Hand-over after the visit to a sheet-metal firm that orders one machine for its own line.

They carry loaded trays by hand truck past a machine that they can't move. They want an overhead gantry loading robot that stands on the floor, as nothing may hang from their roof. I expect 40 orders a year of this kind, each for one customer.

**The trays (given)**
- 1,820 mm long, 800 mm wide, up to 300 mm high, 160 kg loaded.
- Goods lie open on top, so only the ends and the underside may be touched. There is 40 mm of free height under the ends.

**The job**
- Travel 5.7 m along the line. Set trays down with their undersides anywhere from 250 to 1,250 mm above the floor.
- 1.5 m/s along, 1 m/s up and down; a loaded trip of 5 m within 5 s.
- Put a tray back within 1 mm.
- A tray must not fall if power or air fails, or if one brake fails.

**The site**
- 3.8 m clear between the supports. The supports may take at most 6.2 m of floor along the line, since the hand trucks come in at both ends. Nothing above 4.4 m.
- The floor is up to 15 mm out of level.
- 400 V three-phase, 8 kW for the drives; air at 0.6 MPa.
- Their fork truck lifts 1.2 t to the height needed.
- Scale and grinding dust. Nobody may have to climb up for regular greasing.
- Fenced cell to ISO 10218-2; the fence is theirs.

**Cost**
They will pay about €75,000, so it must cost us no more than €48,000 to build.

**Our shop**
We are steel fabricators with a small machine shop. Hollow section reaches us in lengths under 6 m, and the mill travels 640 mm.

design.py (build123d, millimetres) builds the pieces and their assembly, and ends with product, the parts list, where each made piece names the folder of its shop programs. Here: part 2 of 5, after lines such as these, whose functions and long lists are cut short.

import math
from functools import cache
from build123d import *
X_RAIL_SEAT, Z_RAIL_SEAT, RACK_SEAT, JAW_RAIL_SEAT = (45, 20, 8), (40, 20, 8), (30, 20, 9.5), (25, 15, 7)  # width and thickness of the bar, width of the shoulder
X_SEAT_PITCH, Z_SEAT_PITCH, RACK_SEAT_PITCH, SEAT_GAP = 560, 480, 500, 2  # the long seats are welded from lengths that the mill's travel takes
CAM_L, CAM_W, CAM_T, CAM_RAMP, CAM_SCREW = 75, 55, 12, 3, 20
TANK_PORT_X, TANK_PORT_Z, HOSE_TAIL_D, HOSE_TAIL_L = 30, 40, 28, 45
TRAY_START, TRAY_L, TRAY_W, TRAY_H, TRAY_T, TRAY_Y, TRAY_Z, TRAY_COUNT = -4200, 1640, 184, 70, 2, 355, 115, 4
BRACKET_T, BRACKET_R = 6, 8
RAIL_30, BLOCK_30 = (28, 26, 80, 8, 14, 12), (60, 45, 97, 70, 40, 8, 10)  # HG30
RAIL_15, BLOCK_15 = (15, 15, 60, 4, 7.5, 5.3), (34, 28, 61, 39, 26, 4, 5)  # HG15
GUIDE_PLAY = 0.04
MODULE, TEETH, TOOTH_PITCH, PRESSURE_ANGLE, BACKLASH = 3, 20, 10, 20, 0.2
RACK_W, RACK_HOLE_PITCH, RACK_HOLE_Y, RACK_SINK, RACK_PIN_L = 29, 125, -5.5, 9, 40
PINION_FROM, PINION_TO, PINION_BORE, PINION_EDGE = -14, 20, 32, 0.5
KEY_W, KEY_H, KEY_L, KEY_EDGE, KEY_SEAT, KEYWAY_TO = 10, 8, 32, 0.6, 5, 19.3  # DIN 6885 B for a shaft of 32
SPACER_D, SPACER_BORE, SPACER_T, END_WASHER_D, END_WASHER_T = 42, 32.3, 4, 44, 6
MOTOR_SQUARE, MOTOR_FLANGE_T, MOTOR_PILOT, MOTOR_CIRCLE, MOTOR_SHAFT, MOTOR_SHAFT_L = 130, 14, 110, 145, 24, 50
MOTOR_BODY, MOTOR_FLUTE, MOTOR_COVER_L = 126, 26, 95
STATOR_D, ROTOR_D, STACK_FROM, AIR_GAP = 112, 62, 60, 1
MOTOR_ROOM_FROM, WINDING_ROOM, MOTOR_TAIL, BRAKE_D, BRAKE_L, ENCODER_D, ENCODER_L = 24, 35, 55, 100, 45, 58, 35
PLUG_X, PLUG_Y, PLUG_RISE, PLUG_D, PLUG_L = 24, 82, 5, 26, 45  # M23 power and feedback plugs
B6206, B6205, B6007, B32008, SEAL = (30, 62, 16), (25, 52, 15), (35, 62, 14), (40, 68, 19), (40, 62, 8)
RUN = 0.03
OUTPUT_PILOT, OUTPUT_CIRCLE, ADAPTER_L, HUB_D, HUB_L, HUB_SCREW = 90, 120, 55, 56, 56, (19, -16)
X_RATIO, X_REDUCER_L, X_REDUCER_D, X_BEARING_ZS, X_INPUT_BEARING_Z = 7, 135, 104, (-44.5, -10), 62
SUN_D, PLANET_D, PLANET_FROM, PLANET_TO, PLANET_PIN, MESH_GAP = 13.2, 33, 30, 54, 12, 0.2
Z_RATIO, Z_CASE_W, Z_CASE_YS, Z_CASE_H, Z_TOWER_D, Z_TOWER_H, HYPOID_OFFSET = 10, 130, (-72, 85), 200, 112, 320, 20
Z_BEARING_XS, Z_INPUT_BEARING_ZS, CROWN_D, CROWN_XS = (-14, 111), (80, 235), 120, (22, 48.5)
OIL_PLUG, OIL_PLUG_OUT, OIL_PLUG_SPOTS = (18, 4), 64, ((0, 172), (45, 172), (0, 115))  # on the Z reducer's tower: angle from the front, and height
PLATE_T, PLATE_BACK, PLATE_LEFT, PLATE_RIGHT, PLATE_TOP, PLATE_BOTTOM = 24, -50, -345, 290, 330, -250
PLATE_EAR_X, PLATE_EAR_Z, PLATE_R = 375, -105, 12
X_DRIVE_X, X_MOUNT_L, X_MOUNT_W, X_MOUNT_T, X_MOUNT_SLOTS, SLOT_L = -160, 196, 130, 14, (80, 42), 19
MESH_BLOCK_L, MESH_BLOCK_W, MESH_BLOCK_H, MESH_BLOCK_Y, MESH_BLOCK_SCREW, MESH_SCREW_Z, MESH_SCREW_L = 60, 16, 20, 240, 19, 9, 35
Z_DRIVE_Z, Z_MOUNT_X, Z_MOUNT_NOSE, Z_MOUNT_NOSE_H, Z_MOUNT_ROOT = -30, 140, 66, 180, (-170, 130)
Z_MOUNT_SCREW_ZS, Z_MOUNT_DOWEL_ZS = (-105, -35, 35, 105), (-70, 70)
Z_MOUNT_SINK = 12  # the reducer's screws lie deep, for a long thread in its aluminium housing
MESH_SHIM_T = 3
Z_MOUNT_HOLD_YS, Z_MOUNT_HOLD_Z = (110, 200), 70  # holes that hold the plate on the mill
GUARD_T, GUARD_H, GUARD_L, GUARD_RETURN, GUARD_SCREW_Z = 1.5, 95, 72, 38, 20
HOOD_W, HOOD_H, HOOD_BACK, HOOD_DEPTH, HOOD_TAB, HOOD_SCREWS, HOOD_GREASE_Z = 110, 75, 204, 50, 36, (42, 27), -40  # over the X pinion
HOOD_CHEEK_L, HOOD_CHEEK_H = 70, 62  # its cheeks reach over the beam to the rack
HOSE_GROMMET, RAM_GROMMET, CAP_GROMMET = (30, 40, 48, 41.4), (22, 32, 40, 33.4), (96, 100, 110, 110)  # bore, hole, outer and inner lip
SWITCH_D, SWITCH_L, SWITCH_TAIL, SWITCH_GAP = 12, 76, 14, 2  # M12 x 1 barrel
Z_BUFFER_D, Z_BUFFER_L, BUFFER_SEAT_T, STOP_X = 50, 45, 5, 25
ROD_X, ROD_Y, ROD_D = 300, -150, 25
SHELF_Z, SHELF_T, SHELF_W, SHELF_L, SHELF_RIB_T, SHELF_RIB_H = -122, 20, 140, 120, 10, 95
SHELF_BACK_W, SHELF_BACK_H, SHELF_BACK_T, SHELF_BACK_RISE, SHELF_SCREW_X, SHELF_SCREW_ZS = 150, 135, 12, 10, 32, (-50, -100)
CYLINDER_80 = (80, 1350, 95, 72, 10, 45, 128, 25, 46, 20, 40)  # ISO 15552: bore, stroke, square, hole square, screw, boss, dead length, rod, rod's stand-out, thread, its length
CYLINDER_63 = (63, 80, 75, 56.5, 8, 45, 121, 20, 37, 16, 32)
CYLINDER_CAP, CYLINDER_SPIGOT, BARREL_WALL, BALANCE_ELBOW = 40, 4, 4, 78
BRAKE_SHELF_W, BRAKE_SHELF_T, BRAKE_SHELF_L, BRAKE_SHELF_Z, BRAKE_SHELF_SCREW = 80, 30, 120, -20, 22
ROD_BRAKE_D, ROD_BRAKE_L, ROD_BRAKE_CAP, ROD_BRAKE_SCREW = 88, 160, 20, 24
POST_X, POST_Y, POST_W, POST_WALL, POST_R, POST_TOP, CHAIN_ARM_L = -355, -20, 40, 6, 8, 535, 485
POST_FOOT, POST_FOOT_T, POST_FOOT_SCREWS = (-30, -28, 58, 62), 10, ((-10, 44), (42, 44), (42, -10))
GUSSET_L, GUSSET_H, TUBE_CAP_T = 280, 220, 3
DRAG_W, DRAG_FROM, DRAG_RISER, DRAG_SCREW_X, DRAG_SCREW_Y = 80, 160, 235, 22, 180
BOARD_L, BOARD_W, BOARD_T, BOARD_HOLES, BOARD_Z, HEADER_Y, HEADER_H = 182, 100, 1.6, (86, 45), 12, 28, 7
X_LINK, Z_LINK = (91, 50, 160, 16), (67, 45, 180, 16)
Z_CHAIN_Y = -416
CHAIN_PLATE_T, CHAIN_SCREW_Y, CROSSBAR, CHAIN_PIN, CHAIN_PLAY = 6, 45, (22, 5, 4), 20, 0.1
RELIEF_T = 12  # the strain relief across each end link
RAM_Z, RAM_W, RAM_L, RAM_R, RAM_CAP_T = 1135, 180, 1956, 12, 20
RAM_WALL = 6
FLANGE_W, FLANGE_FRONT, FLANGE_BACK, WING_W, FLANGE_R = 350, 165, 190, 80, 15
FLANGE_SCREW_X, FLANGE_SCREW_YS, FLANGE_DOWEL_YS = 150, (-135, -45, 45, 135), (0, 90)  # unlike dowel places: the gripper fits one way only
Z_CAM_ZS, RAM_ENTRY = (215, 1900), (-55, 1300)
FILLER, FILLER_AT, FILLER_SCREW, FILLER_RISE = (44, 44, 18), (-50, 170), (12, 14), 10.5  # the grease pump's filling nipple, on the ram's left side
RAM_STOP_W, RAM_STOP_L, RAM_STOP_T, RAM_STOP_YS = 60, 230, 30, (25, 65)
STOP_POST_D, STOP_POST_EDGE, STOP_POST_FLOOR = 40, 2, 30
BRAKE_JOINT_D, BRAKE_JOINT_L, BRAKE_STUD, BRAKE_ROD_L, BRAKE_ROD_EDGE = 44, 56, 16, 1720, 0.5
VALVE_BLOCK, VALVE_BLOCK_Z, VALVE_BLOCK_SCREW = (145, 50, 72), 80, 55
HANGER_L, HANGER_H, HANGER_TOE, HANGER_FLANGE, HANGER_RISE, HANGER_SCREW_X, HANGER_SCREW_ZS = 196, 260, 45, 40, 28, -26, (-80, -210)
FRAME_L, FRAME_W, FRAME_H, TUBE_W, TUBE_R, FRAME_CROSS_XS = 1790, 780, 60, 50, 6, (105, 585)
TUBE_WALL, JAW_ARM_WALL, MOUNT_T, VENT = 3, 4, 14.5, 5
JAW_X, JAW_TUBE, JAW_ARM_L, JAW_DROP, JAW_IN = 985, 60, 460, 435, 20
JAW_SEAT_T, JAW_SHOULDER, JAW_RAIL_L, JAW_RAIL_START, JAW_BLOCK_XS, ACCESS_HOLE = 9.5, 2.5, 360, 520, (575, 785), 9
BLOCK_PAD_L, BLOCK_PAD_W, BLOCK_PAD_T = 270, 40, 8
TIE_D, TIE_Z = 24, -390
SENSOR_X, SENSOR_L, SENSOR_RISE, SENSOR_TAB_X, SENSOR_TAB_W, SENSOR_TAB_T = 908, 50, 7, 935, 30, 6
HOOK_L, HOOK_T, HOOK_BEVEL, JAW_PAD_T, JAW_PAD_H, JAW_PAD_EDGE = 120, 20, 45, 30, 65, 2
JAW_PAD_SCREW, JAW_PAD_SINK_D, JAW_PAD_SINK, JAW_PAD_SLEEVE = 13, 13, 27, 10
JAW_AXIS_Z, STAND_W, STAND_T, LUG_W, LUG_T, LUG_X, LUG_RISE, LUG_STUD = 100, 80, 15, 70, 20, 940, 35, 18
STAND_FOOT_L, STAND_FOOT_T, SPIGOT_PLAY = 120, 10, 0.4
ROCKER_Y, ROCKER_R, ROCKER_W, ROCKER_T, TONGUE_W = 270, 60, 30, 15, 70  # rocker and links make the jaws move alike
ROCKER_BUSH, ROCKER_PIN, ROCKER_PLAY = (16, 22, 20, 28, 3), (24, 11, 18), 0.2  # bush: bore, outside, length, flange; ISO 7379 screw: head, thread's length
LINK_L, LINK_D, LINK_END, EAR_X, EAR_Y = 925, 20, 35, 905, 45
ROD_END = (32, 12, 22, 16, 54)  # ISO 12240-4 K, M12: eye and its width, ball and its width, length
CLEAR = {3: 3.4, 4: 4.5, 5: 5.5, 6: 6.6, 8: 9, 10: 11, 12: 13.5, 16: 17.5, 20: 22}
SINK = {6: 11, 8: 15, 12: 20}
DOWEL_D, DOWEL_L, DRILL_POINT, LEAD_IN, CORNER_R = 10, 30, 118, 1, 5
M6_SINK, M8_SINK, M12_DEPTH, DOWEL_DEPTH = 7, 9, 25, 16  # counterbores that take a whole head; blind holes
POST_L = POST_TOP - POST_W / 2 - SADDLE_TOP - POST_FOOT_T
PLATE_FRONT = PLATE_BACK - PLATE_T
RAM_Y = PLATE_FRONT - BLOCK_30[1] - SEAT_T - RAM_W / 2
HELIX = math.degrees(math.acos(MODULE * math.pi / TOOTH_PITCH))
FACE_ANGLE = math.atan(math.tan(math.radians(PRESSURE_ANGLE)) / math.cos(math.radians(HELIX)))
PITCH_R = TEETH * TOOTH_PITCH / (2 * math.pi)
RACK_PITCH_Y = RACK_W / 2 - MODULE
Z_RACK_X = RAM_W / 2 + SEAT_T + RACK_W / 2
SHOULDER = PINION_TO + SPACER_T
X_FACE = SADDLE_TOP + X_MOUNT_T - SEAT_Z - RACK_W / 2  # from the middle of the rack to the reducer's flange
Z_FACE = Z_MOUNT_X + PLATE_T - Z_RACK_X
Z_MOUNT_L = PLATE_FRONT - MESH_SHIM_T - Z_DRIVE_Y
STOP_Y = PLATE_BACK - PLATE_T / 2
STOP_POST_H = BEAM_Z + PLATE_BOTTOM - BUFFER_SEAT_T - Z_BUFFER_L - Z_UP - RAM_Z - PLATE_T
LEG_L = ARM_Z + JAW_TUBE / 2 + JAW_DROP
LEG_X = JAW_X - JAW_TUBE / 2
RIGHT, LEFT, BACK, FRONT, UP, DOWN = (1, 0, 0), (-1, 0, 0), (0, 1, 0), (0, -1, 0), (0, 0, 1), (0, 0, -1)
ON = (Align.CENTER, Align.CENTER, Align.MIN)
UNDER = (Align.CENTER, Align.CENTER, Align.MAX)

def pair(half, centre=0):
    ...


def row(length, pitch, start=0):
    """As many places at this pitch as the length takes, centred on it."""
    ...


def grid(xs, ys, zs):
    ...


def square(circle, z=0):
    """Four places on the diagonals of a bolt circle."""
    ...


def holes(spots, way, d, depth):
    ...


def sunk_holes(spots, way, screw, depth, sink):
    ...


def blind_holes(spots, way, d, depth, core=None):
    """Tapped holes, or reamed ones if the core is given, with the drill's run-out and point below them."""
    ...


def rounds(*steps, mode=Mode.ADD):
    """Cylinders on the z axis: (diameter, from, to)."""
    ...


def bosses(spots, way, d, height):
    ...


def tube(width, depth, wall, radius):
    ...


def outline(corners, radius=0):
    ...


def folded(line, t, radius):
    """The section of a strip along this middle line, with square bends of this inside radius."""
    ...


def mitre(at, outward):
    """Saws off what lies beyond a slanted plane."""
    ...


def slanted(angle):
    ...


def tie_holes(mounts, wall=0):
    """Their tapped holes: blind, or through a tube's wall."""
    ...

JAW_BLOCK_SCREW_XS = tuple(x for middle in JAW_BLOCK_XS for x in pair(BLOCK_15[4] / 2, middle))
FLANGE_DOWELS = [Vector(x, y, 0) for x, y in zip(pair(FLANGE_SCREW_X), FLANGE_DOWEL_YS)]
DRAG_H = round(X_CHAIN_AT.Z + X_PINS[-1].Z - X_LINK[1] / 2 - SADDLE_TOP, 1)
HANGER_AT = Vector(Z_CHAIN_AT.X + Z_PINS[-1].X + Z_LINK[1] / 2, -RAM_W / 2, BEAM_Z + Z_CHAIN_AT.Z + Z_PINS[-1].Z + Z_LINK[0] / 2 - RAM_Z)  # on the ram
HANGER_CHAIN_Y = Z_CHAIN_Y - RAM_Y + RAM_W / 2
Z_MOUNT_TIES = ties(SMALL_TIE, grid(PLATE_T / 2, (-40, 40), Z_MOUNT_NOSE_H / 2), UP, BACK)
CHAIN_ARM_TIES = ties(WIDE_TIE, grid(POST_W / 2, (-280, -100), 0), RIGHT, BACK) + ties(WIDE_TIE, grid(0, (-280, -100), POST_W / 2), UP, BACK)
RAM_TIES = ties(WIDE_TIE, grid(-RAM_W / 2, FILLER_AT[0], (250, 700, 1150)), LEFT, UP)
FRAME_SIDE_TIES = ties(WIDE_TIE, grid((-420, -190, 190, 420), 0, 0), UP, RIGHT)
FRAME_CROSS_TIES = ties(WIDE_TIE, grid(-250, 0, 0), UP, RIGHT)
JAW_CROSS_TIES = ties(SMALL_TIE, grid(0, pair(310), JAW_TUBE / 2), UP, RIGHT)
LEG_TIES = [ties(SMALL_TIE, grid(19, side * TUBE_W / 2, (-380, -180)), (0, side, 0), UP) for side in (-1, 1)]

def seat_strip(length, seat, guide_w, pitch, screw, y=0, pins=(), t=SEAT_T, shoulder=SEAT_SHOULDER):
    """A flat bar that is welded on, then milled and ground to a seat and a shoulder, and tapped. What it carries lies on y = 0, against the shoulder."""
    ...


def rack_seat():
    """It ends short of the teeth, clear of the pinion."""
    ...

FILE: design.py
def make_x_drive_mount():
    """Slides on its slots to set the mesh."""
    with BuildPart() as mount:
        with BuildSketch():
            RectangleRounded(X_MOUNT_L, X_MOUNT_W, CORNER_R)
            with Locations(*grid(pair(X_MOUNT_SLOTS[0]), pair(X_MOUNT_SLOTS[1]), 0)):
                SlotOverall(SLOT_L, CLEAR[10], rotation=90, mode=Mode.SUBTRACT)
        extrude(amount=X_MOUNT_T)
        holes(grid(0, 0, X_MOUNT_T), UP, OUTPUT_PILOT, X_MOUNT_T)
        chamfer(mount.edges().filter_by(GeomType.CIRCLE).group_by(Axis.Z)[-1].sort_by(SortBy.RADIUS)[-1], LEAD_IN)
        holes(square(OUTPUT_CIRCLE, X_MOUNT_T), UP, CLEAR[8], X_MOUNT_T)
    return mount.part


def make_mesh_block():
    with BuildPart() as block:
        Box(MESH_BLOCK_L, MESH_BLOCK_W, MESH_BLOCK_H, align=ON)
        holes(grid(pair(MESH_BLOCK_SCREW), 0, MESH_BLOCK_H), UP, CLEAR[6], MESH_BLOCK_H)
        holes(grid(0, MESH_BLOCK_W / 2, MESH_SCREW_Z), BACK, 8, MESH_BLOCK_W)
    return block.part


def make_z_drive_mount():
    """Built on the pinion's axis, from its left face."""
    low, high = (z - Z_DRIVE_Z for z in Z_MOUNT_ROOT)
    nose = Z_MOUNT_NOSE_H / 2
    corners = [(-Z_MOUNT_NOSE, -nose), (Z_MOUNT_NOSE, -nose), (Z_MOUNT_L, low), (Z_MOUNT_L, high), (Z_MOUNT_NOSE, nose), (-Z_MOUNT_NOSE, nose)]
    with BuildPart() as mount:
        extrude(Plane.YZ * outline(corners, CORNER_R), PLATE_T)
        holes(grid(0, 0, 0), LEFT, OUTPUT_PILOT, PLATE_T)
        chamfer(mount.edges().filter_by(GeomType.CIRCLE).group_by(Axis.X)[-1].sort_by(SortBy.RADIUS)[-1], LEAD_IN)
        sunk_holes([Vector(0, spot.X, spot.Y) for spot in square(OUTPUT_CIRCLE)], LEFT, 8, PLATE_T, Z_MOUNT_SINK)
        holes(grid(0, Z_MOUNT_HOLD_YS, pair(Z_MOUNT_HOLD_Z)), LEFT, CLEAR[6], PLATE_T)
        blind_holes(grid(PLATE_T / 2, Z_MOUNT_L, [z - Z_DRIVE_Z for z in Z_MOUNT_SCREW_ZS]), BACK, 12, M12_DEPTH)
        blind_holes(grid(PLATE_T / 2, Z_MOUNT_L, [z - Z_DRIVE_Z for z in Z_MOUNT_DOWEL_ZS]), BACK, DOWEL_D, DOWEL_DEPTH, DOWEL_D - 0.2)
        blind_holes(grid(PLATE_T / 2, -Z_MOUNT_NOSE, pair(GUARD_SCREW_Z)), FRONT, 5, 11)
        tie_holes(Z_MOUNT_TIES)
    return mount.part


def make_mesh_shim():
    """Lies under the Z drive mount's root, and is ground at assembly until the backlash is right."""
    low, high = Z_MOUNT_ROOT
    with BuildPart() as shim:
        with BuildSketch(), Locations(((low + high) / 2, 0)):
            RectangleRounded(high - low - 2 * CORNER_R, PLATE_T, LEAD_IN)
        extrude(amount=MESH_SHIM_T)
        holes(grid(Z_MOUNT_SCREW_ZS, 0, MESH_SHIM_T), UP, CLEAR[12], MESH_SHIM_T)
        holes(grid(Z_MOUNT_DOWEL_ZS, 0, MESH_SHIM_T), UP, CLEAR[10], MESH_SHIM_T)
    return shim.part


def make_pinion_guard():
    """Built from the middle of the edge that it is screwed to."""
    start, corner = PLATE_T / 2 - 2, PLATE_T / 2 - 2 - GUARD_L
    with BuildPart() as guard:
        extrude(folded([(start, -GUARD_T / 2), (corner, -GUARD_T / 2), (corner, GUARD_RETURN)], GUARD_T, GUARD_T), GUARD_H / 2, both=True)
        holes(grid(0, 0, pair(GUARD_SCREW_Z)), BACK, CLEAR[5], GUARD_T)
        holes(grid(Z_RACK_X - Z_MOUNT_X - PLATE_T / 2, 0, 0), BACK, CLEAR[8], GUARD_T)
    return guard.part


def make_pinion_hood():
    """Hangs under the saddle; built from the top of its back wall's inner face."""
    corner, half = 2 * GUARD_T + 0.5, GUARD_T / 2
    side = HOOD_W / 2 - half
    with BuildPart() as hood:
        walls = folded([(-side, -HOOD_CHEEK_L), (-side, half), (side, half), (side, -HOOD_CHEEK_L)], GUARD_T, GUARD_T)
        extrude(Plane.XY.offset(corner - HOOD_H) * walls, HOOD_H - 2 * corner)
        with Locations((0, -HOOD_DEPTH, -HOOD_CHEEK_H)):
            Box(2 * HOOD_W, HOOD_CHEEK_L, HOOD_H, align=(Align.CENTER, Align.MAX, Align.MAX), mode=Mode.SUBTRACT)
        tab_and_floor = folded([(HOOD_TAB, -half), (half, -half), (half, half - HOOD_H), (-HOOD_DEPTH, half - HOOD_H)], GUARD_T, GUARD_T)
        extrude(Plane.YZ * tab_and_floor, HOOD_W / 2 - corner, both=True)
        holes(grid(pair(HOOD_SCREWS[0]), HOOD_SCREWS[1], 0), UP, CLEAR[6], GUARD_T)
        holes(grid(0, 0, HOOD_GREASE_Z), FRONT, CLEAR[8], GUARD_T)
    return hood.part


def pinion_section():
    base, tip, root = PITCH_R * math.cos(FACE_ANGLE), PITCH_R + MODULE, PITCH_R - 1.25 * MODULE

    def flank(radius, side, tooth):
        roll = math.acos(min(base / radius, 1))
        half = (TOOTH_PITCH / 2 - BACKLASH) / (2 * PITCH_R) + math.tan(FACE_ANGLE) - FACE_ANGLE - math.tan(roll) + roll
        angle = tooth * 2 * math.pi / TEETH + side * half
        return (radius * math.cos(angle), radius * math.sin(angle))

    radii = [base + (tip - base) * (k / 4) ** 1.5 for k in range(5)]
    with BuildSketch() as section:
        with BuildLine():
            for k in range(TEETH):
                Line(flank(root, -1, k), flank(base, -1, k))
                Spline(*[flank(r, -1, k) for r in radii])
                RadiusArc(flank(tip, -1, k), flank(tip, 1, k), -tip)
                Spline(*[flank(r, 1, k) for r in radii[::-1]])
                Line(flank(base, 1, k), flank(root, 1, k))
                RadiusArc(flank(root, 1, k), flank(root, -1, k + 1), -root)
        make_face()
    return section.sketch


def make_pinion():
    """Left-handed; z = 0 is the middle of the rack."""
    twist = -math.degrees(math.tan(math.radians(HELIX)) / PITCH_R)
    width = PINION_TO - PINION_FROM
    with BuildPart() as pinion:
        start = Pos(0, 0, PINION_FROM) * Rot(0, 0, twist * PINION_FROM) * pinion_section().face()
        add(Solid.extrude_linear_with_rotation(start, (0, 0, PINION_FROM), (0, 0, width), twist * width))
        holes(grid(0, 0, PINION_TO), UP, PINION_BORE, width)
        chamfer(pinion.edges().filter_by(GeomType.CIRCLE).filter_by(lambda e: e.radius < PINION_BORE * 0.6), PINION_EDGE)
        with BuildSketch(Plane.XY.offset(PINION_FROM)), Locations((KEYWAY_TO / 2, 0)):
            RectangleRounded(KEYWAY_TO, KEY_W, KEY_EDGE)
        extrude(amount=width, mode=Mode.SUBTRACT)
    return pinion.part


def make_pinion_spacer():
    with BuildPart() as spacer:
        rounds((SPACER_D, 0, SPACER_T))
        holes(grid(0, 0, SPACER_T), UP, SPACER_BORE, SPACER_T)
    return spacer.part


def make_end_washer():
    with BuildPart() as washer:
        rounds((END_WASHER_D, 0, END_WASHER_T))
        chamfer(washer.edges().sort_by(Axis.Z)[-1], LEAD_IN)
        holes(grid(0, 0, END_WASHER_T), UP, CLEAR[10], END_WASHER_T)
    return washer.part


def make_shelf_back():
    """The cylinder's shelf and its back plate are built from where the shelf's top meets the carriage plate."""
    with BuildPart() as back:
        with BuildSketch(Plane.XZ), Locations((0, SHELF_BACK_RISE - SHELF_BACK_H / 2)):
            RectangleRounded(SHELF_BACK_W, SHELF_BACK_H, CORNER_R)
        extrude(amount=SHELF_BACK_T)
        holes(grid(pair(SHELF_SCREW_X), 0, SHELF_SCREW_ZS), BACK, CLEAR[8], SHELF_BACK_T)
    return back.part


def make_cylinder_shelf():
    axis, bolt = ROD_Y - PLATE_FRONT, CYLINDER_80[3] / 2
    with BuildPart() as shelf:
        with Locations((0, -SHELF_BACK_T, 0)):
            Box(SHELF_W, SHELF_L, SHELF_T, align=(Align.CENTER, Align.MAX, Align.MAX))
        fillet(shelf.edges().filter_by(Axis.Z).group_by(Axis.Y)[0], PLATE_R)
        holes(grid(0, axis, 0), UP, CYLINDER_80[5] + 1, SHELF_T)
        holes(grid(pair(bolt), pair(bolt, axis), 0), UP, CLEAR[10], SHELF_T)
    return shelf.part


def gusset(length, height, t, land=12):
    """A rib in the corner under z = 0 and in front of y = 0, with its own corner clipped for the weld."""
    with BuildPart() as rib:
        corners = [(-land, 0), (-length, 0), (-length, -land), (-land, -height), (0, -height), (0, -land)]
        extrude(Plane.YZ * outline(corners), t / 2, both=True)
    return rib.part


def make_shelf_rib():
    return gusset(SHELF_L - PLATE_R, SHELF_RIB_H, SHELF_RIB_T)


def make_brake_shelf():
    axis = ROD_Y - PLATE_FRONT
    with BuildPart() as shelf:
        Box(BRAKE_SHELF_W, BRAKE_SHELF_L, BRAKE_SHELF_T, align=(Align.CENTER, Align.MAX, Align.MAX))
        holes(grid(0, axis, 0), UP, ROD_D + 3, BRAKE_SHELF_T)
        sunk_holes(grid(pair(ROD_BRAKE_SCREW), pair(ROD_BRAKE_SCREW, axis), -BRAKE_SHELF_T), DOWN, 8, BRAKE_SHELF_T, M8_SINK)
        blind_holes(grid(pair(BRAKE_SHELF_SCREW), 0, -BRAKE_SHELF_T / 2), BACK, 12, M12_DEPTH)
    return shelf.part


def make_post_foot():
    x0, y0, x1, y1 = POST_FOOT
    with BuildPart() as foot:
        extrude(outline([(x0, y0), (x1, y0), (x1, y1), (x0, y1)], CORNER_R), POST_FOOT_T)
        holes([Vector(x, y, POST_FOOT_T) for x, y in POST_FOOT_SCREWS], UP, CLEAR[8], POST_FOOT_T)
    return foot.part


def make_chain_post():
    with BuildPart() as post:
        extrude(tube(POST_W, POST_W, POST_WALL, POST_R), POST_L + POST_W)
        mitre((0, 0, POST_L), slanted(45))
    return post.part


def make_chain_arm():
    """Built from the corner with the post."""
    with BuildPart() as arm:
        extrude(Plane.XZ.offset(-POST_W) * tube(POST_W, POST_W, POST_WALL, POST_R), CHAIN_ARM_L + POST_W)
        mitre((0, 0, 0), slanted(225))
        holes(grid(-POST_W / 2, pair(CHAIN_SCREW_Y, Z_CHAIN_Y - POST_Y), 0), LEFT, 6, POST_WALL)
        tie_holes(CHAIN_ARM_TIES, POST_WALL)
    return arm.part


def make_chain_gusset():
    return gusset(GUSSET_L, GUSSET_H, BRACKET_T)


def tube_cap(width, depth):
    with BuildPart() as cap:
        with BuildSketch():
            RectangleRounded(width - TUBE_CAP_T, depth - TUBE_CAP_T, TUBE_R - TUBE_CAP_T / 2)
        extrude(amount=TUBE_CAP_T)
    return cap.part


def make_chain_arm_cap():
    return tube_cap(POST_W, POST_W)


def make_drag_bracket():
    """Tows the X chain."""
    low, high = BRACKET_T / 2, DRAG_H - BRACKET_T / 2
    with BuildPart() as bracket:
        section = folded([(DRAG_FROM, low), (DRAG_RISER, low), (DRAG_RISER, high), (TRAY_Y + X_LINK[2] / 2, high)], BRACKET_T, BRACKET_R)
        extrude(Plane.YZ * section, DRAG_W / 2, both=True)
        holes(grid(pair(DRAG_SCREW_X), DRAG_SCREW_Y, BRACKET_T), UP, CLEAR[8], BRACKET_T)
        holes(grid(0, pair(CHAIN_SCREW_Y, TRAY_Y), DRAG_H), UP, 6, BRACKET_T)
    return bracket.part


def make_io_board():
    with BuildPart() as board:
        Box(BOARD_L, BOARD_W, BOARD_T, align=ON)
        holes(grid(pair(BOARD_HOLES[0]), pair(BOARD_HOLES[1]), BOARD_T), UP, 3.2, BOARD_T)
    return board.part


# ---- Ram


def make_ram_tube():
    """Built from its lower end, which stands on the tool flange."""
    half = RAM_W / 2
    with BuildPart() as ram:
        extrude(tube(RAM_W, RAM_W, RAM_WALL, RAM_R), RAM_L)
        holes([Vector(0, half, z - PLATE_T + step) for z in Z_CAM_ZS for step in pair(CAM_SCREW)], BACK, 6, RAM_WALL)
        holes(grid(pair(VALVE_BLOCK_SCREW), -half, VALVE_BLOCK_Z - PLATE_T), FRONT, 6, RAM_WALL)
        holes(grid(HANGER_AT.X + HANGER_SCREW_X, -half, [HANGER_AT.Z + z - PLATE_T for z in HANGER_SCREW_ZS]), FRONT, 6, RAM_WALL)
        holes([Vector(RAM_ENTRY[0], -half, RAM_ENTRY[1] - PLATE_T), Vector(0, -half, VALVE_BLOCK_Z - PLATE_T)], FRONT, RAM_GROMMET[1], RAM_WALL)
        holes(grid(-half, pair(FILLER_SCREW[1], FILLER_AT[0]), FILLER_AT[1] + FILLER_SCREW[0] - PLATE_T), LEFT, 6, RAM_WALL)
        tie_holes(RAM_TIES, RAM_WALL)
    return ram.part


def make_tool_flange():
    rod_y = ROD_Y - RAM_Y
    tip, near, far = ROD_X + WING_W / 2, rod_y - WING_W / 2, rod_y + WING_W / 2
    half = [(FLANGE_W / 2, -FLANGE_FRONT), (FLANGE_W / 2, -WING_W / 2), (tip, near), (tip, far), (FLANGE_W / 2, FLANGE_BACK)]
    with BuildPart() as flange:
        extrude(outline(half + [(-x, y) for x, y in half[::-1]], FLANGE_R), PLATE_T)
        holes(grid(pair(FLANGE_SCREW_X), FLANGE_SCREW_YS, 0), DOWN, CLEAR[12], PLATE_T)
        holes(FLANGE_DOWELS, DOWN, DOWEL_D, PLATE_T)
        holes(grid(pair(ROD_X), rod_y, 0), DOWN, CYLINDER_80[9], PLATE_T)
        holes(grid(STOP_X, STOP_Y - RAM_Y, 0), DOWN, 12, PLATE_T)
    return flange.part


def make_ram_cap():
    with BuildPart() as cap:
        with BuildSketch():
            RectangleRounded(RAM_W - RAM_WALL, RAM_W - RAM_WALL, RAM_R - RAM_WALL / 2)
        extrude(amount=RAM_CAP_T)
        holes(grid(STOP_X, RAM_STOP_YS, RAM_CAP_T), UP, 12, RAM_CAP_T)
    return cap.part


def make_z_rail_seat():
    return seat_strip(Z_SEAT_PITCH - SEAT_GAP, Z_RAIL_SEAT, RAIL_30[0], *RAIL_30[2:4])


def make_z_rack_seat():
    return rack_seat()


def make_ram_stop():
    """Lands on the upper buffer at the bottom of the stroke."""
    with BuildPart() as stop:
        with Locations((0, STOP_Y - RAM_Y + Z_BUFFER_D / 2, 0)):
            Box(RAM_STOP_W, RAM_STOP_L, RAM_STOP_T, align=(Align.CENTER, Align.MAX, Align.MIN))
        holes(grid(0, RAM_STOP_YS, RAM_STOP_T), UP, CLEAR[12], RAM_STOP_T)
    return stop.part


def make_stop_post():
    with BuildPart() as post:
        rounds((STOP_POST_D, 0, STOP_POST_H))
        chamfer(post.edges().sort_by(Axis.Z)[-1], STOP_POST_EDGE)
        sunk_holes(grid(0, 0, STOP_POST_H), UP, 12, STOP_POST_H, STOP_POST_H - STOP_POST_FLOOR)
    return post.part


def make_brake_rod():
    with BuildPart() as rod:
        rounds((ROD_D, 0, BRAKE_ROD_L))
        chamfer(rod.edges().filter_by(GeomType.CIRCLE), BRAKE_ROD_EDGE)
        blind_holes(grid(0, 0, 0), DOWN, BRAKE_STUD, 2 * BRAKE_STUD)
    return rod.part


def make_chain_hanger():
    """Carries the Z chain's moving end; built from where the web's left face meets the ram, level with the chain's screws."""
    low = HANGER_RISE - HANGER_H
    with BuildPart() as hanger:
        section = folded([(BRACKET_T / 2, -HANGER_L), (BRACKET_T / 2, -BRACKET_T / 2), (-HANGER_FLANGE, -BRACKET_T / 2)], BRACKET_T, BRACKET_R)
        extrude(Plane.XY.offset(low) * section, HANGER_H)
        extrude(Plane.YZ * outline([(-HANGER_L, -HANGER_RISE), (-HANGER_L, low), (-HANGER_TOE, low)]), BRACKET_T, mode=Mode.SUBTRACT)
        holes(grid(0, pair(CHAIN_SCREW_Y, HANGER_CHAIN_Y), 0), LEFT, 6, BRACKET_T)
        holes(grid(HANGER_SCREW_X, 0, HANGER_SCREW_ZS), BACK, CLEAR[6], BRACKET_T)
    return hanger.part


# ---- Gripper


def frame_tube(length, mitred, mounts=()):
    """Lies along x, under z = 0; a mitred one has its long side toward -y."""
    with BuildPart() as member:
        extrude(Plane.YZ * Pos(0, -FRAME_H / 2) * tube(TUBE_W, FRAME_H, TUBE_WALL, TUBE_R), length / 2 + TUBE_W * mitred, both=True)
        for side in (-1, 1) * mitred:
            mitre((side * length / 2, 0, 0), (side, 1, 0))
        holes(grid(0, 0, -FRAME_H), DOWN, VENT, TUBE_WALL)
        tie_holes(mounts, TUBE_WALL)
    return member.part


def make_frame_side():
    return frame_tube(FRAME_L - TUBE_W, True, FRAME_SIDE_TIES)


def make_frame_end():
    return frame_tube(FRAME_W - TUBE_W, True)


def make_frame_cross():
    return frame_tube(FRAME_W - 2 * TUBE_W, False, FRAME_CROSS_TIES)


def make_gripper_mount():
    """Its tongue bears the rocker."""
    half = [(FLANGE_W / 2, -FLANGE_FRONT), (FLANGE_W / 2, FLANGE_FRONT), (TONGUE_W / 2, FLANGE_FRONT), (TONGUE_W / 2, ROCKER_Y + TONGUE_W / 2)]
    with BuildPart() as mount:
        extrude(outline(half + [(-x, y) for x, y in half[::-1]], FLANGE_R), MOUNT_T)
        with BuildSketch():
            RectangleRounded(FRAME_CROSS_XS[0], RAM_W, FLANGE_R)
        extrude(amount=MOUNT_T, mode=Mode.SUBTRACT)
        holes(grid(pair(FLANGE_SCREW_X), FLANGE_SCREW_YS, 0) + grid(0, ROCKER_Y, 0), DOWN, 12, MOUNT_T)
        holes(FLANGE_DOWELS, DOWN, DOWEL_D, MOUNT_T)
    return mount.part


def make_rocker():
    with BuildPart() as rocker:
        with BuildSketch():
            SlotCenterToCenter(2 * ROCKER_R, ROCKER_W)
            Circle(ROCKER_BUSH[1])
        extrude(amount=ROCKER_T)
        holes(grid(0, 0, ROCKER_T), UP, ROCKER_BUSH[1], ROCKER_T)
        holes(grid(pair(ROCKER_R), 0, ROCKER_T), UP, 12, ROCKER_T)
    return rocker.part


def make_jaw_link():
    """Built from its middle."""
    half = LINK_L / 2 - LINK_END
    with BuildPart() as link:
        rounds((LINK_D, -half, half))
        blind_holes(grid(0, 0, half), UP, 12, M12_DEPTH)
        blind_holes(grid(0, 0, -half), DOWN, 12, M12_DEPTH)
    return link.part


def make_link_ear():
    """Built from its hole; it is welded to the jaw's cross tube."""
    with BuildPart() as ear:
        with BuildSketch():
            with Locations((-ROCKER_W / 2, 0)):
                Rectangle(LEG_X - TUBE_W / 2 - EAR_X + ROCKER_W / 2, ROCKER_W, align=(Align.MIN, Align.CENTER))
        extrude(amount=ROCKER_T)
        fillet(ear.edges().filter_by(Axis.Z).group_by(Axis.X)[0], PLATE_R)
        holes(grid(0, 0, ROCKER_T), UP, 12, ROCKER_T)
    return ear.part


def make_jaw_rail_seat():
    return seat_strip(JAW_RAIL_L, JAW_RAIL_SEAT, RAIL_15[0], *RAIL_15[2:4], t=JAW_SEAT_T, shoulder=JAW_SHOULDER)


def make_stand_foot():
    """As wide as the cross tube, so that its seams lie on the tube's two webs."""
    with BuildPart() as foot:
        Box(TUBE_W, STAND_FOOT_L, STAND_FOOT_T, align=ON)
    return foot.part


def make_cylinder_stand():
    """It takes the rear cap of an ISO 15552 cylinder of bore 63, with its spigot."""
    bolt = CYLINDER_63[3] / 2
    with BuildPart() as stand:
        with Locations((0, 0, STAND_FOOT_T)):
            Box(STAND_T, STAND_W, JAW_AXIS_Z + STAND_W / 2 - STAND_FOOT_T, align=ON)
        fillet(stand.edges().filter_by(Axis.X).group_by(Axis.Z)[-1], PLATE_R)
        holes(grid(STAND_T / 2, 0, JAW_AXIS_Z), RIGHT, CYLINDER_63[5] + SPIGOT_PLAY, STAND_T)
        holes(grid(STAND_T / 2, pair(bolt), pair(bolt, JAW_AXIS_Z)), RIGHT, CLEAR[8], STAND_T)
    return stand.part

def make_block_pad():
    """Welded under a jaw's arm. The two pads of a jaw are then milled flat and drilled in one set-up; built from the middle of that face."""
    middle = sum(JAW_BLOCK_XS) / 2
    with BuildPart() as pad:
        Box(BLOCK_PAD_L, BLOCK_PAD_W, BLOCK_PAD_T, align=ON)
        holes(grid([x - middle for x in JAW_BLOCK_SCREW_XS], pair(BLOCK_15[4] / 2), 0), DOWN, CLEAR[4], BLOCK_PAD_T)
    return pad.part


def make_jaw_arm():
    """Arm and leg are built from the middle of their mitre."""
    xs, ys = [x - LEG_X for x in JAW_BLOCK_SCREW_XS], pair(BLOCK_15[4] / 2)
    with BuildPart() as arm:
        extrude(Plane.YZ.offset(JAW_TUBE / 2 - JAW_ARM_L) * tube(TUBE_W, JAW_TUBE, JAW_ARM_WALL, TUBE_R), JAW_ARM_L + JAW_TUBE)
        mitre((0, 0, 0), (1, 0, -1))
        holes(grid(xs, ys, JAW_TUBE / 2), UP, ACCESS_HOLE, JAW_ARM_WALL)
        holes(grid(xs, ys, -JAW_TUBE / 2), DOWN, CLEAR[4], JAW_ARM_WALL)
    return arm.part


def make_jaw_leg():
    with BuildPart() as leg:
        extrude(Plane.XY.offset(-LEG_L) * tube(JAW_TUBE, TUBE_W, TUBE_WALL, TUBE_R), LEG_L + JAW_TUBE)
        mitre((0, 0, 0), (-1, 0, 1))
    return leg.part


def make_sensor_leg():
    """Tapped on both sides, so that it serves left and right."""
    with BuildPart() as leg:
        add(make_jaw_leg())
        tie_holes(LEG_TIES[0] + LEG_TIES[1], TUBE_WALL)
    return leg.part


def make_sensor_tab():
    """Holds the part sensor beside the pad, just above the hook."""
    with BuildPart() as tab:
        Box(SENSOR_TAB_W, SENSOR_TAB_W, SENSOR_TAB_T)
        holes(grid(0, 0, SENSOR_TAB_T / 2), UP, SWITCH_D + 0.5, SENSOR_TAB_T)
    return tab.part


def make_jaw_cross():
    with BuildPart() as cross:
        extrude(Plane.XZ * tube(TUBE_W, JAW_TUBE, TUBE_WALL, TUBE_R), FRAME_W / 2 - TUBE_W, both=True)
        holes(grid(0, 0, -JAW_TUBE / 2), DOWN, VENT, TUBE_WALL)
        tie_holes(JAW_CROSS_TIES, TUBE_WALL)
    return cross.part


def make_tie_rod():
    with BuildPart() as rod:
        Cylinder(TIE_D / 2, FRAME_W - 2 * TUBE_W)
    return rod.part


def make_jaw_arm_cap():
    return tube_cap(JAW_TUBE, TUBE_W)


def make_jaw_lug():
    rise = JAW_AXIS_Z - JAW_TUBE
    with BuildPart() as lug:
        extrude(Plane.YZ * outline([(-LUG_W / 2, 0), (LUG_W / 2, 0), (LUG_W / 2, rise), (LUG_W / 5, rise + LUG_RISE), (-LUG_W / 5, rise + LUG_RISE), (-LUG_W / 2, rise)]), LUG_T)
        holes(grid(0, 0, rise), LEFT, CYLINDER_63[9], LUG_T)
    return lug.part


def make_hook():
    """Built from the leg's outer face; the toe is bevelled underneath."""
    with BuildPart() as hook:
        Box(HOOK_L + HOOK_T, TUBE_W, HOOK_T, align=(Align.MAX, Align.CENTER, Align.MAX))
        mitre((-HOOK_L, 0, -HOOK_T / 2), (-1, 0, -math.tan(math.radians(HOOK_BEVEL))))
        holes(grid(-JAW_TUBE - JAW_PAD_T / 2, pair(JAW_PAD_SCREW), 0), UP, 6, HOOK_T)
    return hook.part


def make_jaw_pad():
    with BuildPart() as pad:
        Box(JAW_PAD_T - 2, TUBE_W, JAW_PAD_H, align=ON)
        chamfer(pad.faces().sort_by(Axis.Z)[-1].edges(), JAW_PAD_EDGE)
        holes(grid(0, pair(JAW_PAD_SCREW), JAW_PAD_H), UP, JAW_PAD_SLEEVE, JAW_PAD_H)
        holes(grid(0, pair(JAW_PAD_SCREW), JAW_PAD_H), UP, JAW_PAD_SINK_D, JAW_PAD_SINK)
    return pad.part


# ---- Bought: guides, racks and chains


def rail_section(rail, play=0):
    w, h = rail[0] / 2 + play, rail[1] + play
    groove = rail[0] / 9
    half = [(w, 0), (w, 0.3 * rail[1]), (w - groove, 0.42 * rail[1]), (w - groove, 0.62 * rail[1]), (w, 0.75 * rail[1]), (w, 0.92 * h), (w - groove / 2, h)]
    return Plane.YZ * outline(half + [(-y, z) for y, z in half[::-1]])


def make_rail(rail, length, lead_in=0):
    _, height, pitch, screw, sink_d, sink = rail
    with BuildPart() as bar:
        extrude(rail_section(rail), length)
        if lead_in:
            chamfer(bar.edges().filter_by(Plane.YZ), lead_in)
        holes(grid(row(length, pitch), 0, height), UP, CLEAR[screw], height)
        holes(grid(row(length, pitch), 0, height), UP, sink_d, sink)
    return bar.part


def grease_port(rail, block):
    """The mouth of the fitting on a block's end."""
    return Vector(block[2] / 2 + rail[0] / 4, 0, (block[1] + rail[1]) / 2)


def make_block(rail, block):
    """A ball block with its end caps, wipers and grease fitting; z = 0 is the rail's seat."""
    width, height, length, steel, bolts, screw, depth = block
    with BuildPart() as runner:
        with Locations((0, 0, height)):
            Box(steel, width, height - rail[1] / 4, align=UNDER)
        with Locations((0, 0, height - 1)):
            Box(length, width - 2, height - rail[1] / 4 - 1, align=UNDER)
        extrude(rail_section(rail, GUIDE_PLAY), length, both=True, mode=Mode.SUBTRACT)
        bosses([grease_port(rail, block)], LEFT, rail[0] / 4, rail[0] / 4)
        holes(grid(pair(bolts / 2), pair(bolts / 2), height), UP, screw, depth)
    return runner.part


def make_rack(length, pins):
    """Right-handed, along x from 0, teeth toward +y."""
    slope, lean = math.tan(FACE_ANGLE), -math.tan(math.radians(HELIX))
    tip, root = RACK_W / 2, RACK_PITCH_Y - 1.25 * MODULE
    wide, narrow = TOOTH_PITCH / 4 + MODULE * slope, TOOTH_PITCH / 4 - 1.25 * MODULE * slope
    gaps = row(length + 6 * TOOTH_PITCH, TOOTH_PITCH, -3 * TOOTH_PITCH)
    teeth = [(gap + x - lean * RACK_W, y) for gap in gaps for x, y in ((-wide, tip), (-narrow, root), (narrow, root), (wide, tip))]
    with BuildPart() as rack:
        section = Plane.XY.offset(-RACK_W) * outline([*teeth, (teeth[-1][0], -tip), (teeth[0][0], -tip)])
        extrude(section, 2 * RACK_W * math.hypot(1, lean), dir=Vector(lean, 0, 1).normalized())
        Box(length, 2 * RACK_W, RACK_W, align=(Align.MIN, Align.CENTER, Align.CENTER), mode=Mode.INTERSECT)
        sunk_holes(grid(row(length, RACK_HOLE_PITCH), RACK_HOLE_Y, RACK_W / 2), UP, 8, RACK_W, RACK_SINK)
        holes(grid(pins, RACK_HOLE_Y, RACK_W / 2), UP, DOWEL_D, RACK_W)
    return rack.part


def make_chain_side(link, inner):
    """The front side plate of an energy chain's link, about the link's middle. An inner one ends in tongues, an outer one in pinned forks."""
    pitch, height, width, band = link
    cheek = band / 4
    outside, inside = grid(pair(pitch / 2), -width / 2, 0), grid(pair(pitch / 2), band - width / 2, 0)
    with BuildPart() as side:
        with BuildSketch(Plane.XZ.offset(width / 2 - band)):
            SlotCenterToCenter(pitch, height)
        extrude(amount=band)
        if inner:
            holes(outside, FRONT, height + 2, cheek + CHAIN_PLAY)
            holes(inside, BACK, height + 2, cheek + CHAIN_PLAY)
            holes(outside, FRONT, CHAIN_PIN + 2 * CHAIN_PLAY, band)
        else:
            holes(grid(pair(pitch / 2), cheek - width / 2, 0), FRONT, height + 2, band - 2 * cheek)
            bosses(inside, FRONT, CHAIN_PIN, band)
    return side.part


def make_chain_link(link):
    """An outer link: two side plates and two crossbars."""
    _, height, width, band = link
    bar_w, bar_t, bar_sunk = CROSSBAR
    with BuildPart() as frame:
        add(make_chain_side(link, False))
        mirror(about=Plane.XZ)
        with Locations(*grid(0, 0, pair((height - bar_t) / 2 - bar_sunk))):
            Box(bar_w, width - band, bar_t)
    return frame.part


def make_chain_end(link, inner, side, end, lanes):
    """An end link, with its screw plate on this side and, at its free end, a split block that grips each cable."""
    pitch, height, width, band = link
    with BuildPart() as frame:
        add(make_chain_side(link, inner))
        mirror(about=Plane.XZ)
        with Locations((0, 0, side * (height - CHAIN_PLATE_T) / 2)):
            Box(pitch - height, width - band, CHAIN_PLATE_T)
        holes(grid(0, pair(CHAIN_SCREW_Y), side * height / 2), (0, 0, side), CLEAR[6], CHAIN_PLATE_T)
        with Locations((end * pitch / 2, 0, 0)):
            Box(RELIEF_T, width - band, height - 2 * CROSSBAR[2])
        for y, d in lanes.values():
            holes(grid(end * pitch / 2 + RELIEF_T / 2, y, 0), RIGHT, d, RELIEF_T)
    return frame.part


# ---- Bought: servo motors, from the flange face, shaft down. The two differ in where their stacks end.


def motor_section():
    with BuildSketch() as section:
        Rectangle(MOTOR_BODY, MOTOR_BODY)
        with GridLocations(MOTOR_BODY, MOTOR_BODY, 2, 2):
            Circle(MOTOR_FLUTE, mode=Mode.SUBTRACT)
        fillet(section.vertices(), 5)
    return section.sketch


def make_motor_housing(stack_to):
    room_to, length, plug_z = stack_to + WINDING_ROOM, stack_to + MOTOR_TAIL, stack_to + PLUG_RISE
    with BuildPart() as housing:
        with BuildSketch():
            RectangleRounded(MOTOR_SQUARE, MOTOR_SQUARE, 12)
        extrude(amount=MOTOR_FLANGE_T)
        extrude(motor_section(), length)
        rounds((MOTOR_PILOT - RUN, -3.5, 0))
        bosses(grid(pair(PLUG_X), MOTOR_BODY / 2 - 1, plug_z + PLUG_D), BACK, PLUG_D - 4, PLUG_Y - MOTOR_BODY / 2)
        bosses(grid(pair(PLUG_X), PLUG_Y, plug_z), UP, PLUG_D, 1.6 * PLUG_D)
        bosses(grid(pair(PLUG_X), PLUG_Y, plug_z), DOWN, 23, 10)
        rounds((STATOR_D, MOTOR_ROOM_FROM, room_to), (B6206[1], MOTOR_ROOM_FROM - B6206[2], MOTOR_ROOM_FROM), (B6205[1], room_to, room_to + B6205[2]), (B6206[0] + 2, -3.5, length), mode=Mode.SUBTRACT)
        holes(square(MOTOR_CIRCLE, MOTOR_FLANGE_T), UP, CLEAR[8], MOTOR_FLANGE_T)
    return housing.part


def make_motor_cover():
    with BuildPart() as cover:
        extrude(motor_section(), MOTOR_COVER_L)
        chamfer(cover.faces().sort_by(Axis.Z)[-1].edges(), 4)
        chamfer(cover.faces().sort_by(Axis.Z)[0].edges(), 1)
        rounds((STATOR_D, 0, MOTOR_COVER_L - 8), mode=Mode.SUBTRACT)
    return cover.part


def make_motor_stator(stack_to):
    with BuildPart() as stator:
        rounds((STATOR_D, STACK_FROM, stack_to), (STATOR_D - 10, STACK_FROM - 25, stack_to + 25))
        rounds((ROTOR_D + 2 * AIR_GAP, 0, stack_to + MOTOR_TAIL), mode=Mode.SUBTRACT)
    return stator.part


def make_motor_rotor(stack_to):
    brake_end = stack_to + MOTOR_TAIL + BRAKE_L
    with BuildPart() as rotor:
        rounds((MOTOR_SHAFT, -MOTOR_SHAFT_L, 0), (B6206[0] - 2 * RUN, 0, STACK_FROM), (36, MOTOR_ROOM_FROM + RUN, stack_to + WINDING_ROOM - RUN), (ROTOR_D, STACK_FROM, stack_to))
        rounds((B6205[0] - 2 * RUN, stack_to, brake_end - 2), (10, stack_to, brake_end + ENCODER_L - 10))
        chamfer(rotor.edges().sort_by(Axis.Z)[0], 1)
    return rotor.part


def make_motor_brake():
    """Spring-applied: friction disc, armature and magnet body."""
    with BuildPart() as brake:
        rounds((BRAKE_D, 0, 5), (BRAKE_D - 16, 5, 11), (BRAKE_D, 11, BRAKE_L))
        rounds((B6205[0] + 0.2, 0, BRAKE_L), mode=Mode.SUBTRACT)
    return brake.part


def make_motor_encoder():
    with BuildPart() as encoder:
        rounds((ENCODER_D, 0, ENCODER_L))
        rounds((10.2, 0, ENCODER_L - 8), mode=Mode.SUBTRACT)
    return encoder.part


def make_motor_plug():
    with BuildPart() as plug:
        rounds((PLUG_D + 2, -18, 0), (PLUG_D - 2, -PLUG_L, -18))
        rounds((23, -10, 0), (15, -PLUG_L, -PLUG_L + 12), mode=Mode.SUBTRACT)
    return plug.part


def make_ring(size):
    """A sealed bearing or a shaft seal: bore, outside, width."""
    bore, outside, width = size
    with BuildPart() as ring:
        rounds((outside, 0, width))
        rounds((bore, 0, width), mode=Mode.SUBTRACT)
        with BuildSketch(Plane.XY, Plane.XY.offset(width - 1)):
            Circle((3 * outside + bore) / 8)
            Circle((outside + 3 * bore) / 8, mode=Mode.SUBTRACT)
        extrude(amount=1, mode=Mode.SUBTRACT)
    return ring.part


# ---- Bought: reducers


def motor_adapter(at):
    """The square adapter under the motor's flange, with the hole for the clamp screw's key."""
    with Locations(at):
        with Locations((0, 0, -ADAPTER_L)):
            add(adapter_block())
        rounds((MOTOR_PILOT, -4, 0), (OUTPUT_PILOT, -HUB_L - 6, 0), mode=Mode.SUBTRACT)
        holes(square(MOTOR_CIRCLE), UP, 8, 20)
        holes(grid(HUB_SCREW[0], -MOTOR_SQUARE / 2, HUB_SCREW[1]), FRONT, 18, MOTOR_SQUARE / 2)


def adapter_block():
    with BuildPart() as block:
        with BuildSketch():
            RectangleRounded(MOTOR_SQUARE, MOTOR_SQUARE, 12)
        extrude(amount=ADAPTER_L)
    return block.part


def clamp_hub():
    """The slit hub that takes the motor's shaft; z = 0 is the motor's flange."""
    x, z = HUB_SCREW
    rounds((HUB_D, -HUB_L, -5))
    rounds((MOTOR_SHAFT, -MOTOR_SHAFT_L - 1, 0), mode=Mode.SUBTRACT)
    with Locations((0, 0, z)):
        Box(HUB_D, 2, 24, align=(Align.MIN, Align.CENTER, Align.CENTER), mode=Mode.SUBTRACT)
    with Locations((0, 0, z - 12)):
        Box(HUB_D, HUB_D, 2, align=(Align.MIN, Align.CENTER, Align.CENTER), mode=Mode.SUBTRACT)
    holes(grid(x, -HUB_D / 2, z), FRONT, SINK[6], HUB_D / 2 - 8)
    holes(grid(x, -HUB_D / 2, z), FRONT, CLEAR[6], HUB_D / 2)
    holes(grid(x, HUB_D / 2, z), BACK, 6, HUB_D / 2)


def shaft_end():
    """The keyed end of an output shaft; z = 0 is the middle of the rack."""
    rounds((PINION_BORE - RUN, PINION_FROM + 1, SHOULDER))
    with Locations((PINION_BORE / 2 - KEY_SEAT, 0, (PINION_FROM + PINION_TO) / 2 + 1)):
        Box(KEY_H, KEY_W, KEY_L, align=(Align.MIN, Align.CENTER, Align.CENTER), mode=Mode.SUBTRACT)
    holes(grid(0, 0, PINION_FROM + 1), DOWN, 10, 24)


def make_key():
    with BuildPart() as key:
        Box(KEY_H, KEY_W, KEY_L, align=(Align.MIN, Align.CENTER, Align.CENTER))
        chamfer(key.edges().filter_by(Axis.Z), KEY_EDGE)
    return key.part


X_NOSE, Z_NOSE = X_FACE - SHOULDER - 2, Z_FACE - SHOULDER - 2
PLANETS = [Rot(0, 0, angle) * Pos((SUN_D + PLANET_D) / 2, 0, 0) for angle in (0, 120, 240)]
OIL_PLUGS = [Rot(0, 0, angle) * Pos(0, -OIL_PLUG_OUT, z) * Rot(90, 0, 0) for angle, z in OIL_PLUG_SPOTS]


def make_x_reducer_housing():
    """From its output flange; the ring gear is cut in its wall."""
    with BuildPart() as housing:
        with BuildSketch():
            RectangleRounded(X_REDUCER_D, X_REDUCER_D, 8)
        extrude(amount=MOTOR_FLANGE_T)
        rounds((OUTPUT_PILOT - RUN, -X_NOSE, 0), (X_REDUCER_D - 2, 0, X_REDUCER_L - ADAPTER_L))
        motor_adapter((0, 0, X_REDUCER_L))
        rounds((SEAL[1], -X_NOSE, X_BEARING_ZS[1]), *[(B32008[1], z, z + B32008[2]) for z in X_BEARING_ZS], mode=Mode.SUBTRACT)
        rounds((SUN_D + 2 * PLANET_D + 2 * MESH_GAP, X_BEARING_ZS[1] + B32008[2], PLANET_TO + 4), (B6007[1] - 8, 0, X_REDUCER_L), (B6007[1], X_INPUT_BEARING_Z, X_INPUT_BEARING_Z + B6007[2]), mode=Mode.SUBTRACT)
        holes(square(OUTPUT_CIRCLE), DOWN, 8, MOTOR_FLANGE_T)
    return housing.part


def make_x_output_shaft():
    """Shaft, planet carrier and its pins."""
    lower, upper = (X_FACE + z for z in X_BEARING_ZS)
    with BuildPart() as shaft:
        shaft_end()
        rounds((B32008[0] - 2 * RUN, SHOULDER, X_FACE + PLANET_FROM - 2), (48, lower + B32008[2] + RUN, upper - RUN), (SUN_D + 2 * PLANET_D - 4, upper + B32008[2] + 2, X_FACE + PLANET_FROM - 2))
        with Locations(*PLANETS):
            rounds((PLANET_PIN, X_FACE + PLANET_FROM - 2, X_FACE + PLANET_TO))
    return shaft.part


def make_planet():
    with BuildPart() as planet:
        rounds((PLANET_D - 2 * MESH_GAP, PLANET_FROM, PLANET_TO))
        rounds((PLANET_PIN, PLANET_FROM, PLANET_TO), mode=Mode.SUBTRACT)
    return planet.part


def make_sun_shaft():
    bearing = X_INPUT_BEARING_Z - X_REDUCER_L
    with BuildPart() as shaft:
        clamp_hub()
        rounds((B6007[0] - 2 * RUN, bearing - 3, -HUB_L), (42, bearing - 3, bearing - RUN), (42, bearing + B6007[2] + RUN, -HUB_L), (SUN_D - 2 * MESH_GAP, PLANET_FROM - 1 - X_REDUCER_L, bearing))
    return shaft.part


def make_z_reducer_housing():
    """From its output flange, the output along -x and the motor on top."""
    tower = Vector(Z_CASE_W / 2, HYPOID_OFFSET, 0)
    with BuildPart() as housing:
        with BuildSketch(Plane.YZ), Locations((sum(Z_CASE_YS) / 2, 0)):
            RectangleRounded(Z_CASE_YS[1] - Z_CASE_YS[0], Z_CASE_H, 30)
        extrude(amount=Z_CASE_W)
        chamfer(housing.faces().sort_by(Axis.X)[-1].edges(), 6)
        bosses(grid(0, 0, 0), LEFT, OUTPUT_PILOT - RUN, Z_NOSE)
        with Locations(tower):
            rounds((Z_TOWER_D, Z_CASE_H / 4, Z_TOWER_H - ADAPTER_L), (Z_TOWER_D + 12, Z_TOWER_H / 2, Z_TOWER_H / 2 + 24))
            with Locations(*OIL_PLUGS):
                rounds((OIL_PLUG[0] + 4, -14, 0))
        motor_adapter(tower + Vector(0, 0, Z_TOWER_H))
        with Locations(tower):
            rounds((B6007[1] - 8, 0, Z_TOWER_H), *[(B6007[1], z, z + B6007[2]) for z in Z_INPUT_BEARING_ZS], mode=Mode.SUBTRACT)
        with Locations(Plane.YZ):
            rounds((SEAL[1], -Z_NOSE, Z_CASE_W), (CROWN_D + 8, CROWN_XS[0] - 4, Z_CASE_W - 30), *[(B32008[1], x, x + B32008[2]) for x in Z_BEARING_XS], mode=Mode.SUBTRACT)
        holes([Vector(0, spot.X, spot.Y) for spot in square(OUTPUT_CIRCLE)], LEFT, 8, 14)
    return housing.part


def make_z_reducer_cover():
    with BuildPart() as cover:
        rounds((B32008[1] + 12, 0, 8))
        chamfer(cover.edges().sort_by(Axis.Z)[-1], 3)
    return cover.part


def make_oil_plug():
    d, height = OIL_PLUG
    with BuildPart() as plug:
        rounds((d, 0, height))
        with BuildSketch(Plane.XY.offset(height)):
            RegularPolygon(d / 6, 6, major_radius=False)
        extrude(amount=-0.75 * height, mode=Mode.SUBTRACT)
    return plug.part


def make_z_output_shaft():
    """Shaft and crown wheel."""
    near, far = (Z_FACE + x for x in Z_BEARING_XS)
    with BuildPart() as shaft:
        shaft_end()
        rounds((B32008[0] - 2 * RUN, SHOULDER, far + B32008[2] - 1), (48, near + B32008[2] + RUN, far - RUN), (CROWN_D, Z_FACE + CROWN_XS[0], Z_FACE + CROWN_XS[1]))
    return shaft.part


def make_hypoid_shaft():
    lower, upper = (z - Z_TOWER_H for z in Z_INPUT_BEARING_ZS)
    with BuildPart() as shaft:
        clamp_hub()
        rounds((B6007[0] - 2 * RUN, lower - 10, -HUB_L), (42, lower + B6007[2] + RUN, upper - RUN), (24, CROWN_D / 2 - 8 - Z_TOWER_H, lower))
        with Locations((0, 0, CROWN_D / 2 - 2 - Z_TOWER_H)):
            Cone(12, 16, 26, align=UNDER)
    return shaft.part


# ---- Bought: pneumatics


def make_cylinder(size):
    """From its front face, the rod pointing down. The barrel has a rib along each corner."""
    bore, stroke, side, bolts, screw, boss, dead, rod, stand_out = size[:9]
    length = stroke + dead
    with BuildPart() as cylinder:
        with BuildSketch(Plane.XY, Plane.XY.offset(length - CYLINDER_CAP)):
            RectangleRounded(side, side, side / 9)
        extrude(amount=CYLINDER_CAP)
        with BuildSketch():
            Circle(bore / 2 + BARREL_WALL)
            with GridLocations(bolts, bolts, 2, 2):
                Circle((side - bolts) / 2 - 1)
        extrude(amount=length)
        rounds((boss, 12 - stand_out, 0), (boss, length, length + CYLINDER_SPIGOT))
        bosses(grid(0, -side / 2, (CYLINDER_CAP / 2, length - CYLINDER_CAP / 2)), FRONT, bore / 4, 14)
        rounds((bore, CYLINDER_CAP, length - CYLINDER_CAP), (rod + 2 * RUN, -stand_out, CYLINDER_CAP), mode=Mode.SUBTRACT)
        holes(grid(pair(bolts / 2), pair(bolts / 2), 0), DOWN, screw, 2 * screw + 1)
        holes(grid(pair(bolts / 2), pair(bolts / 2), length), UP, screw, 2 * screw + 1)
    return cylinder.part


def make_balance_cylinder():
    """With an elbow for the large hose in its lower port."""
    side, port_z = CYLINDER_80[2], CYLINDER_CAP / 2
    with BuildPart() as cylinder:
        add(make_cylinder(CYLINDER_80))
        bosses(grid(0, -side / 2 - 10, port_z), FRONT, HOSE_TAIL_D + 2, BALANCE_ELBOW - side / 2 + 6)
        bosses(grid(0, -BALANCE_ELBOW, port_z), UP, HOSE_TAIL_D, HOSE_TAIL_L)
    return cylinder.part


def make_piston_rod(size):
    """Drawn in, in the cylinder's coordinates."""
    bore, stroke, _, _, _, _, dead, rod, stand_out, thread, thread_l = size
    with BuildPart() as piston:
        rounds((thread, -stand_out - thread_l, -stand_out), (rod, -stand_out, stroke + CYLINDER_CAP), (bore - 2 * RUN, stroke + CYLINDER_CAP, stroke + dead - CYLINDER_CAP))
    return piston.part


def make_rod_joint(size, length, stud):
    """A self-aligning rod coupler, from the shoulder of its stud."""
    thread, thread_l = size[9:]
    with BuildPart() as joint:
        rounds((thread, -stud, 0), (2.2 * thread, length / 5, length / 2), (1.7 * thread, 0, length))
        rounds((thread, length - thread_l, length), mode=Mode.SUBTRACT)
    return joint.part


def make_brake_joint():
    """A floating coupler with a stud at each end, from the shoulder of the lower one."""
    with BuildPart() as joint:
        rounds((CYLINDER_80[9], 2 - PLATE_T, 0), (BRAKE_JOINT_D, 0, 0.7 * BRAKE_JOINT_L), (ROD_D + 2, 0, BRAKE_JOINT_L), (BRAKE_STUD, 0, BRAKE_JOINT_L + 1.5 * BRAKE_STUD))
    return joint.part


def make_rod_end():
    """About its ball; the shank points along x."""
    eye, width, ball, _, length = ROD_END
    with BuildPart() as end:
        Cylinder(eye / 2, width)
        bosses(grid(0, 0, 0), RIGHT, width - 2, length)
        bosses(grid(eye / 2 + 2, 0, 0), RIGHT, 12, length - eye / 2 - 2)
        Sphere(ball / 2 + RUN, mode=Mode.SUBTRACT)
    return end.part


def make_rod_end_ball():
    ball, width = ROD_END[2:4]
    with BuildPart() as inner:
        Sphere(ball / 2)
        Box(ball, ball, width, mode=Mode.INTERSECT)
        Cylinder(6, width, mode=Mode.SUBTRACT)
    return inner.part


def make_rocker_pin():
    """From its shoulder."""
    (head, head_h, thread_l), top = ROCKER_PIN, ROCKER_BUSH[2] + ROCKER_PLAY
    with BuildPart() as pin:
        rounds((12, -thread_l, 0), (ROCKER_BUSH[0] - 2 * RUN, 0, top), (head, top, top + head_h))
        with BuildSketch(Plane.XY.offset(top + head_h)):
            RegularPolygon(4, 6, major_radius=False)
        extrude(amount=-head_h / 2, mode=Mode.SUBTRACT)
    return pin.part


def make_rod_brake():
    with BuildPart() as brake:
        rounds((ROD_BRAKE_D, 0, ROD_BRAKE_L))
        bosses(grid(ROD_BRAKE_D / 2 - 2, 0, (ROD_BRAKE_L - 60, ROD_BRAKE_L - 30)), RIGHT, 14, 12)  # switch and air port
        rounds((ROD_D + 0.1, 0, ROD_BRAKE_L), mode=Mode.SUBTRACT)
        holes(grid(pair(ROD_BRAKE_SCREW), pair(ROD_BRAKE_SCREW), 0), DOWN, 8, 18)
        holes(grid(pair(ROD_BRAKE_SCREW), pair(ROD_BRAKE_SCREW), ROD_BRAKE_L), UP, 6, 15)
    return brake.part


def make_rod_brake_cap():
    with BuildPart() as cap:
        rounds((ROD_BRAKE_D, 0, ROD_BRAKE_CAP))
        chamfer(cap.edges().sort_by(Axis.Z)[-1], 5)
        rounds((ROD_D + 1, 0, ROD_BRAKE_CAP), mode=Mode.SUBTRACT)
        sunk_holes(grid(pair(ROD_BRAKE_SCREW), pair(ROD_BRAKE_SCREW), ROD_BRAKE_CAP), UP, 6, ROD_BRAKE_CAP, M6_SINK)
    return cap.part
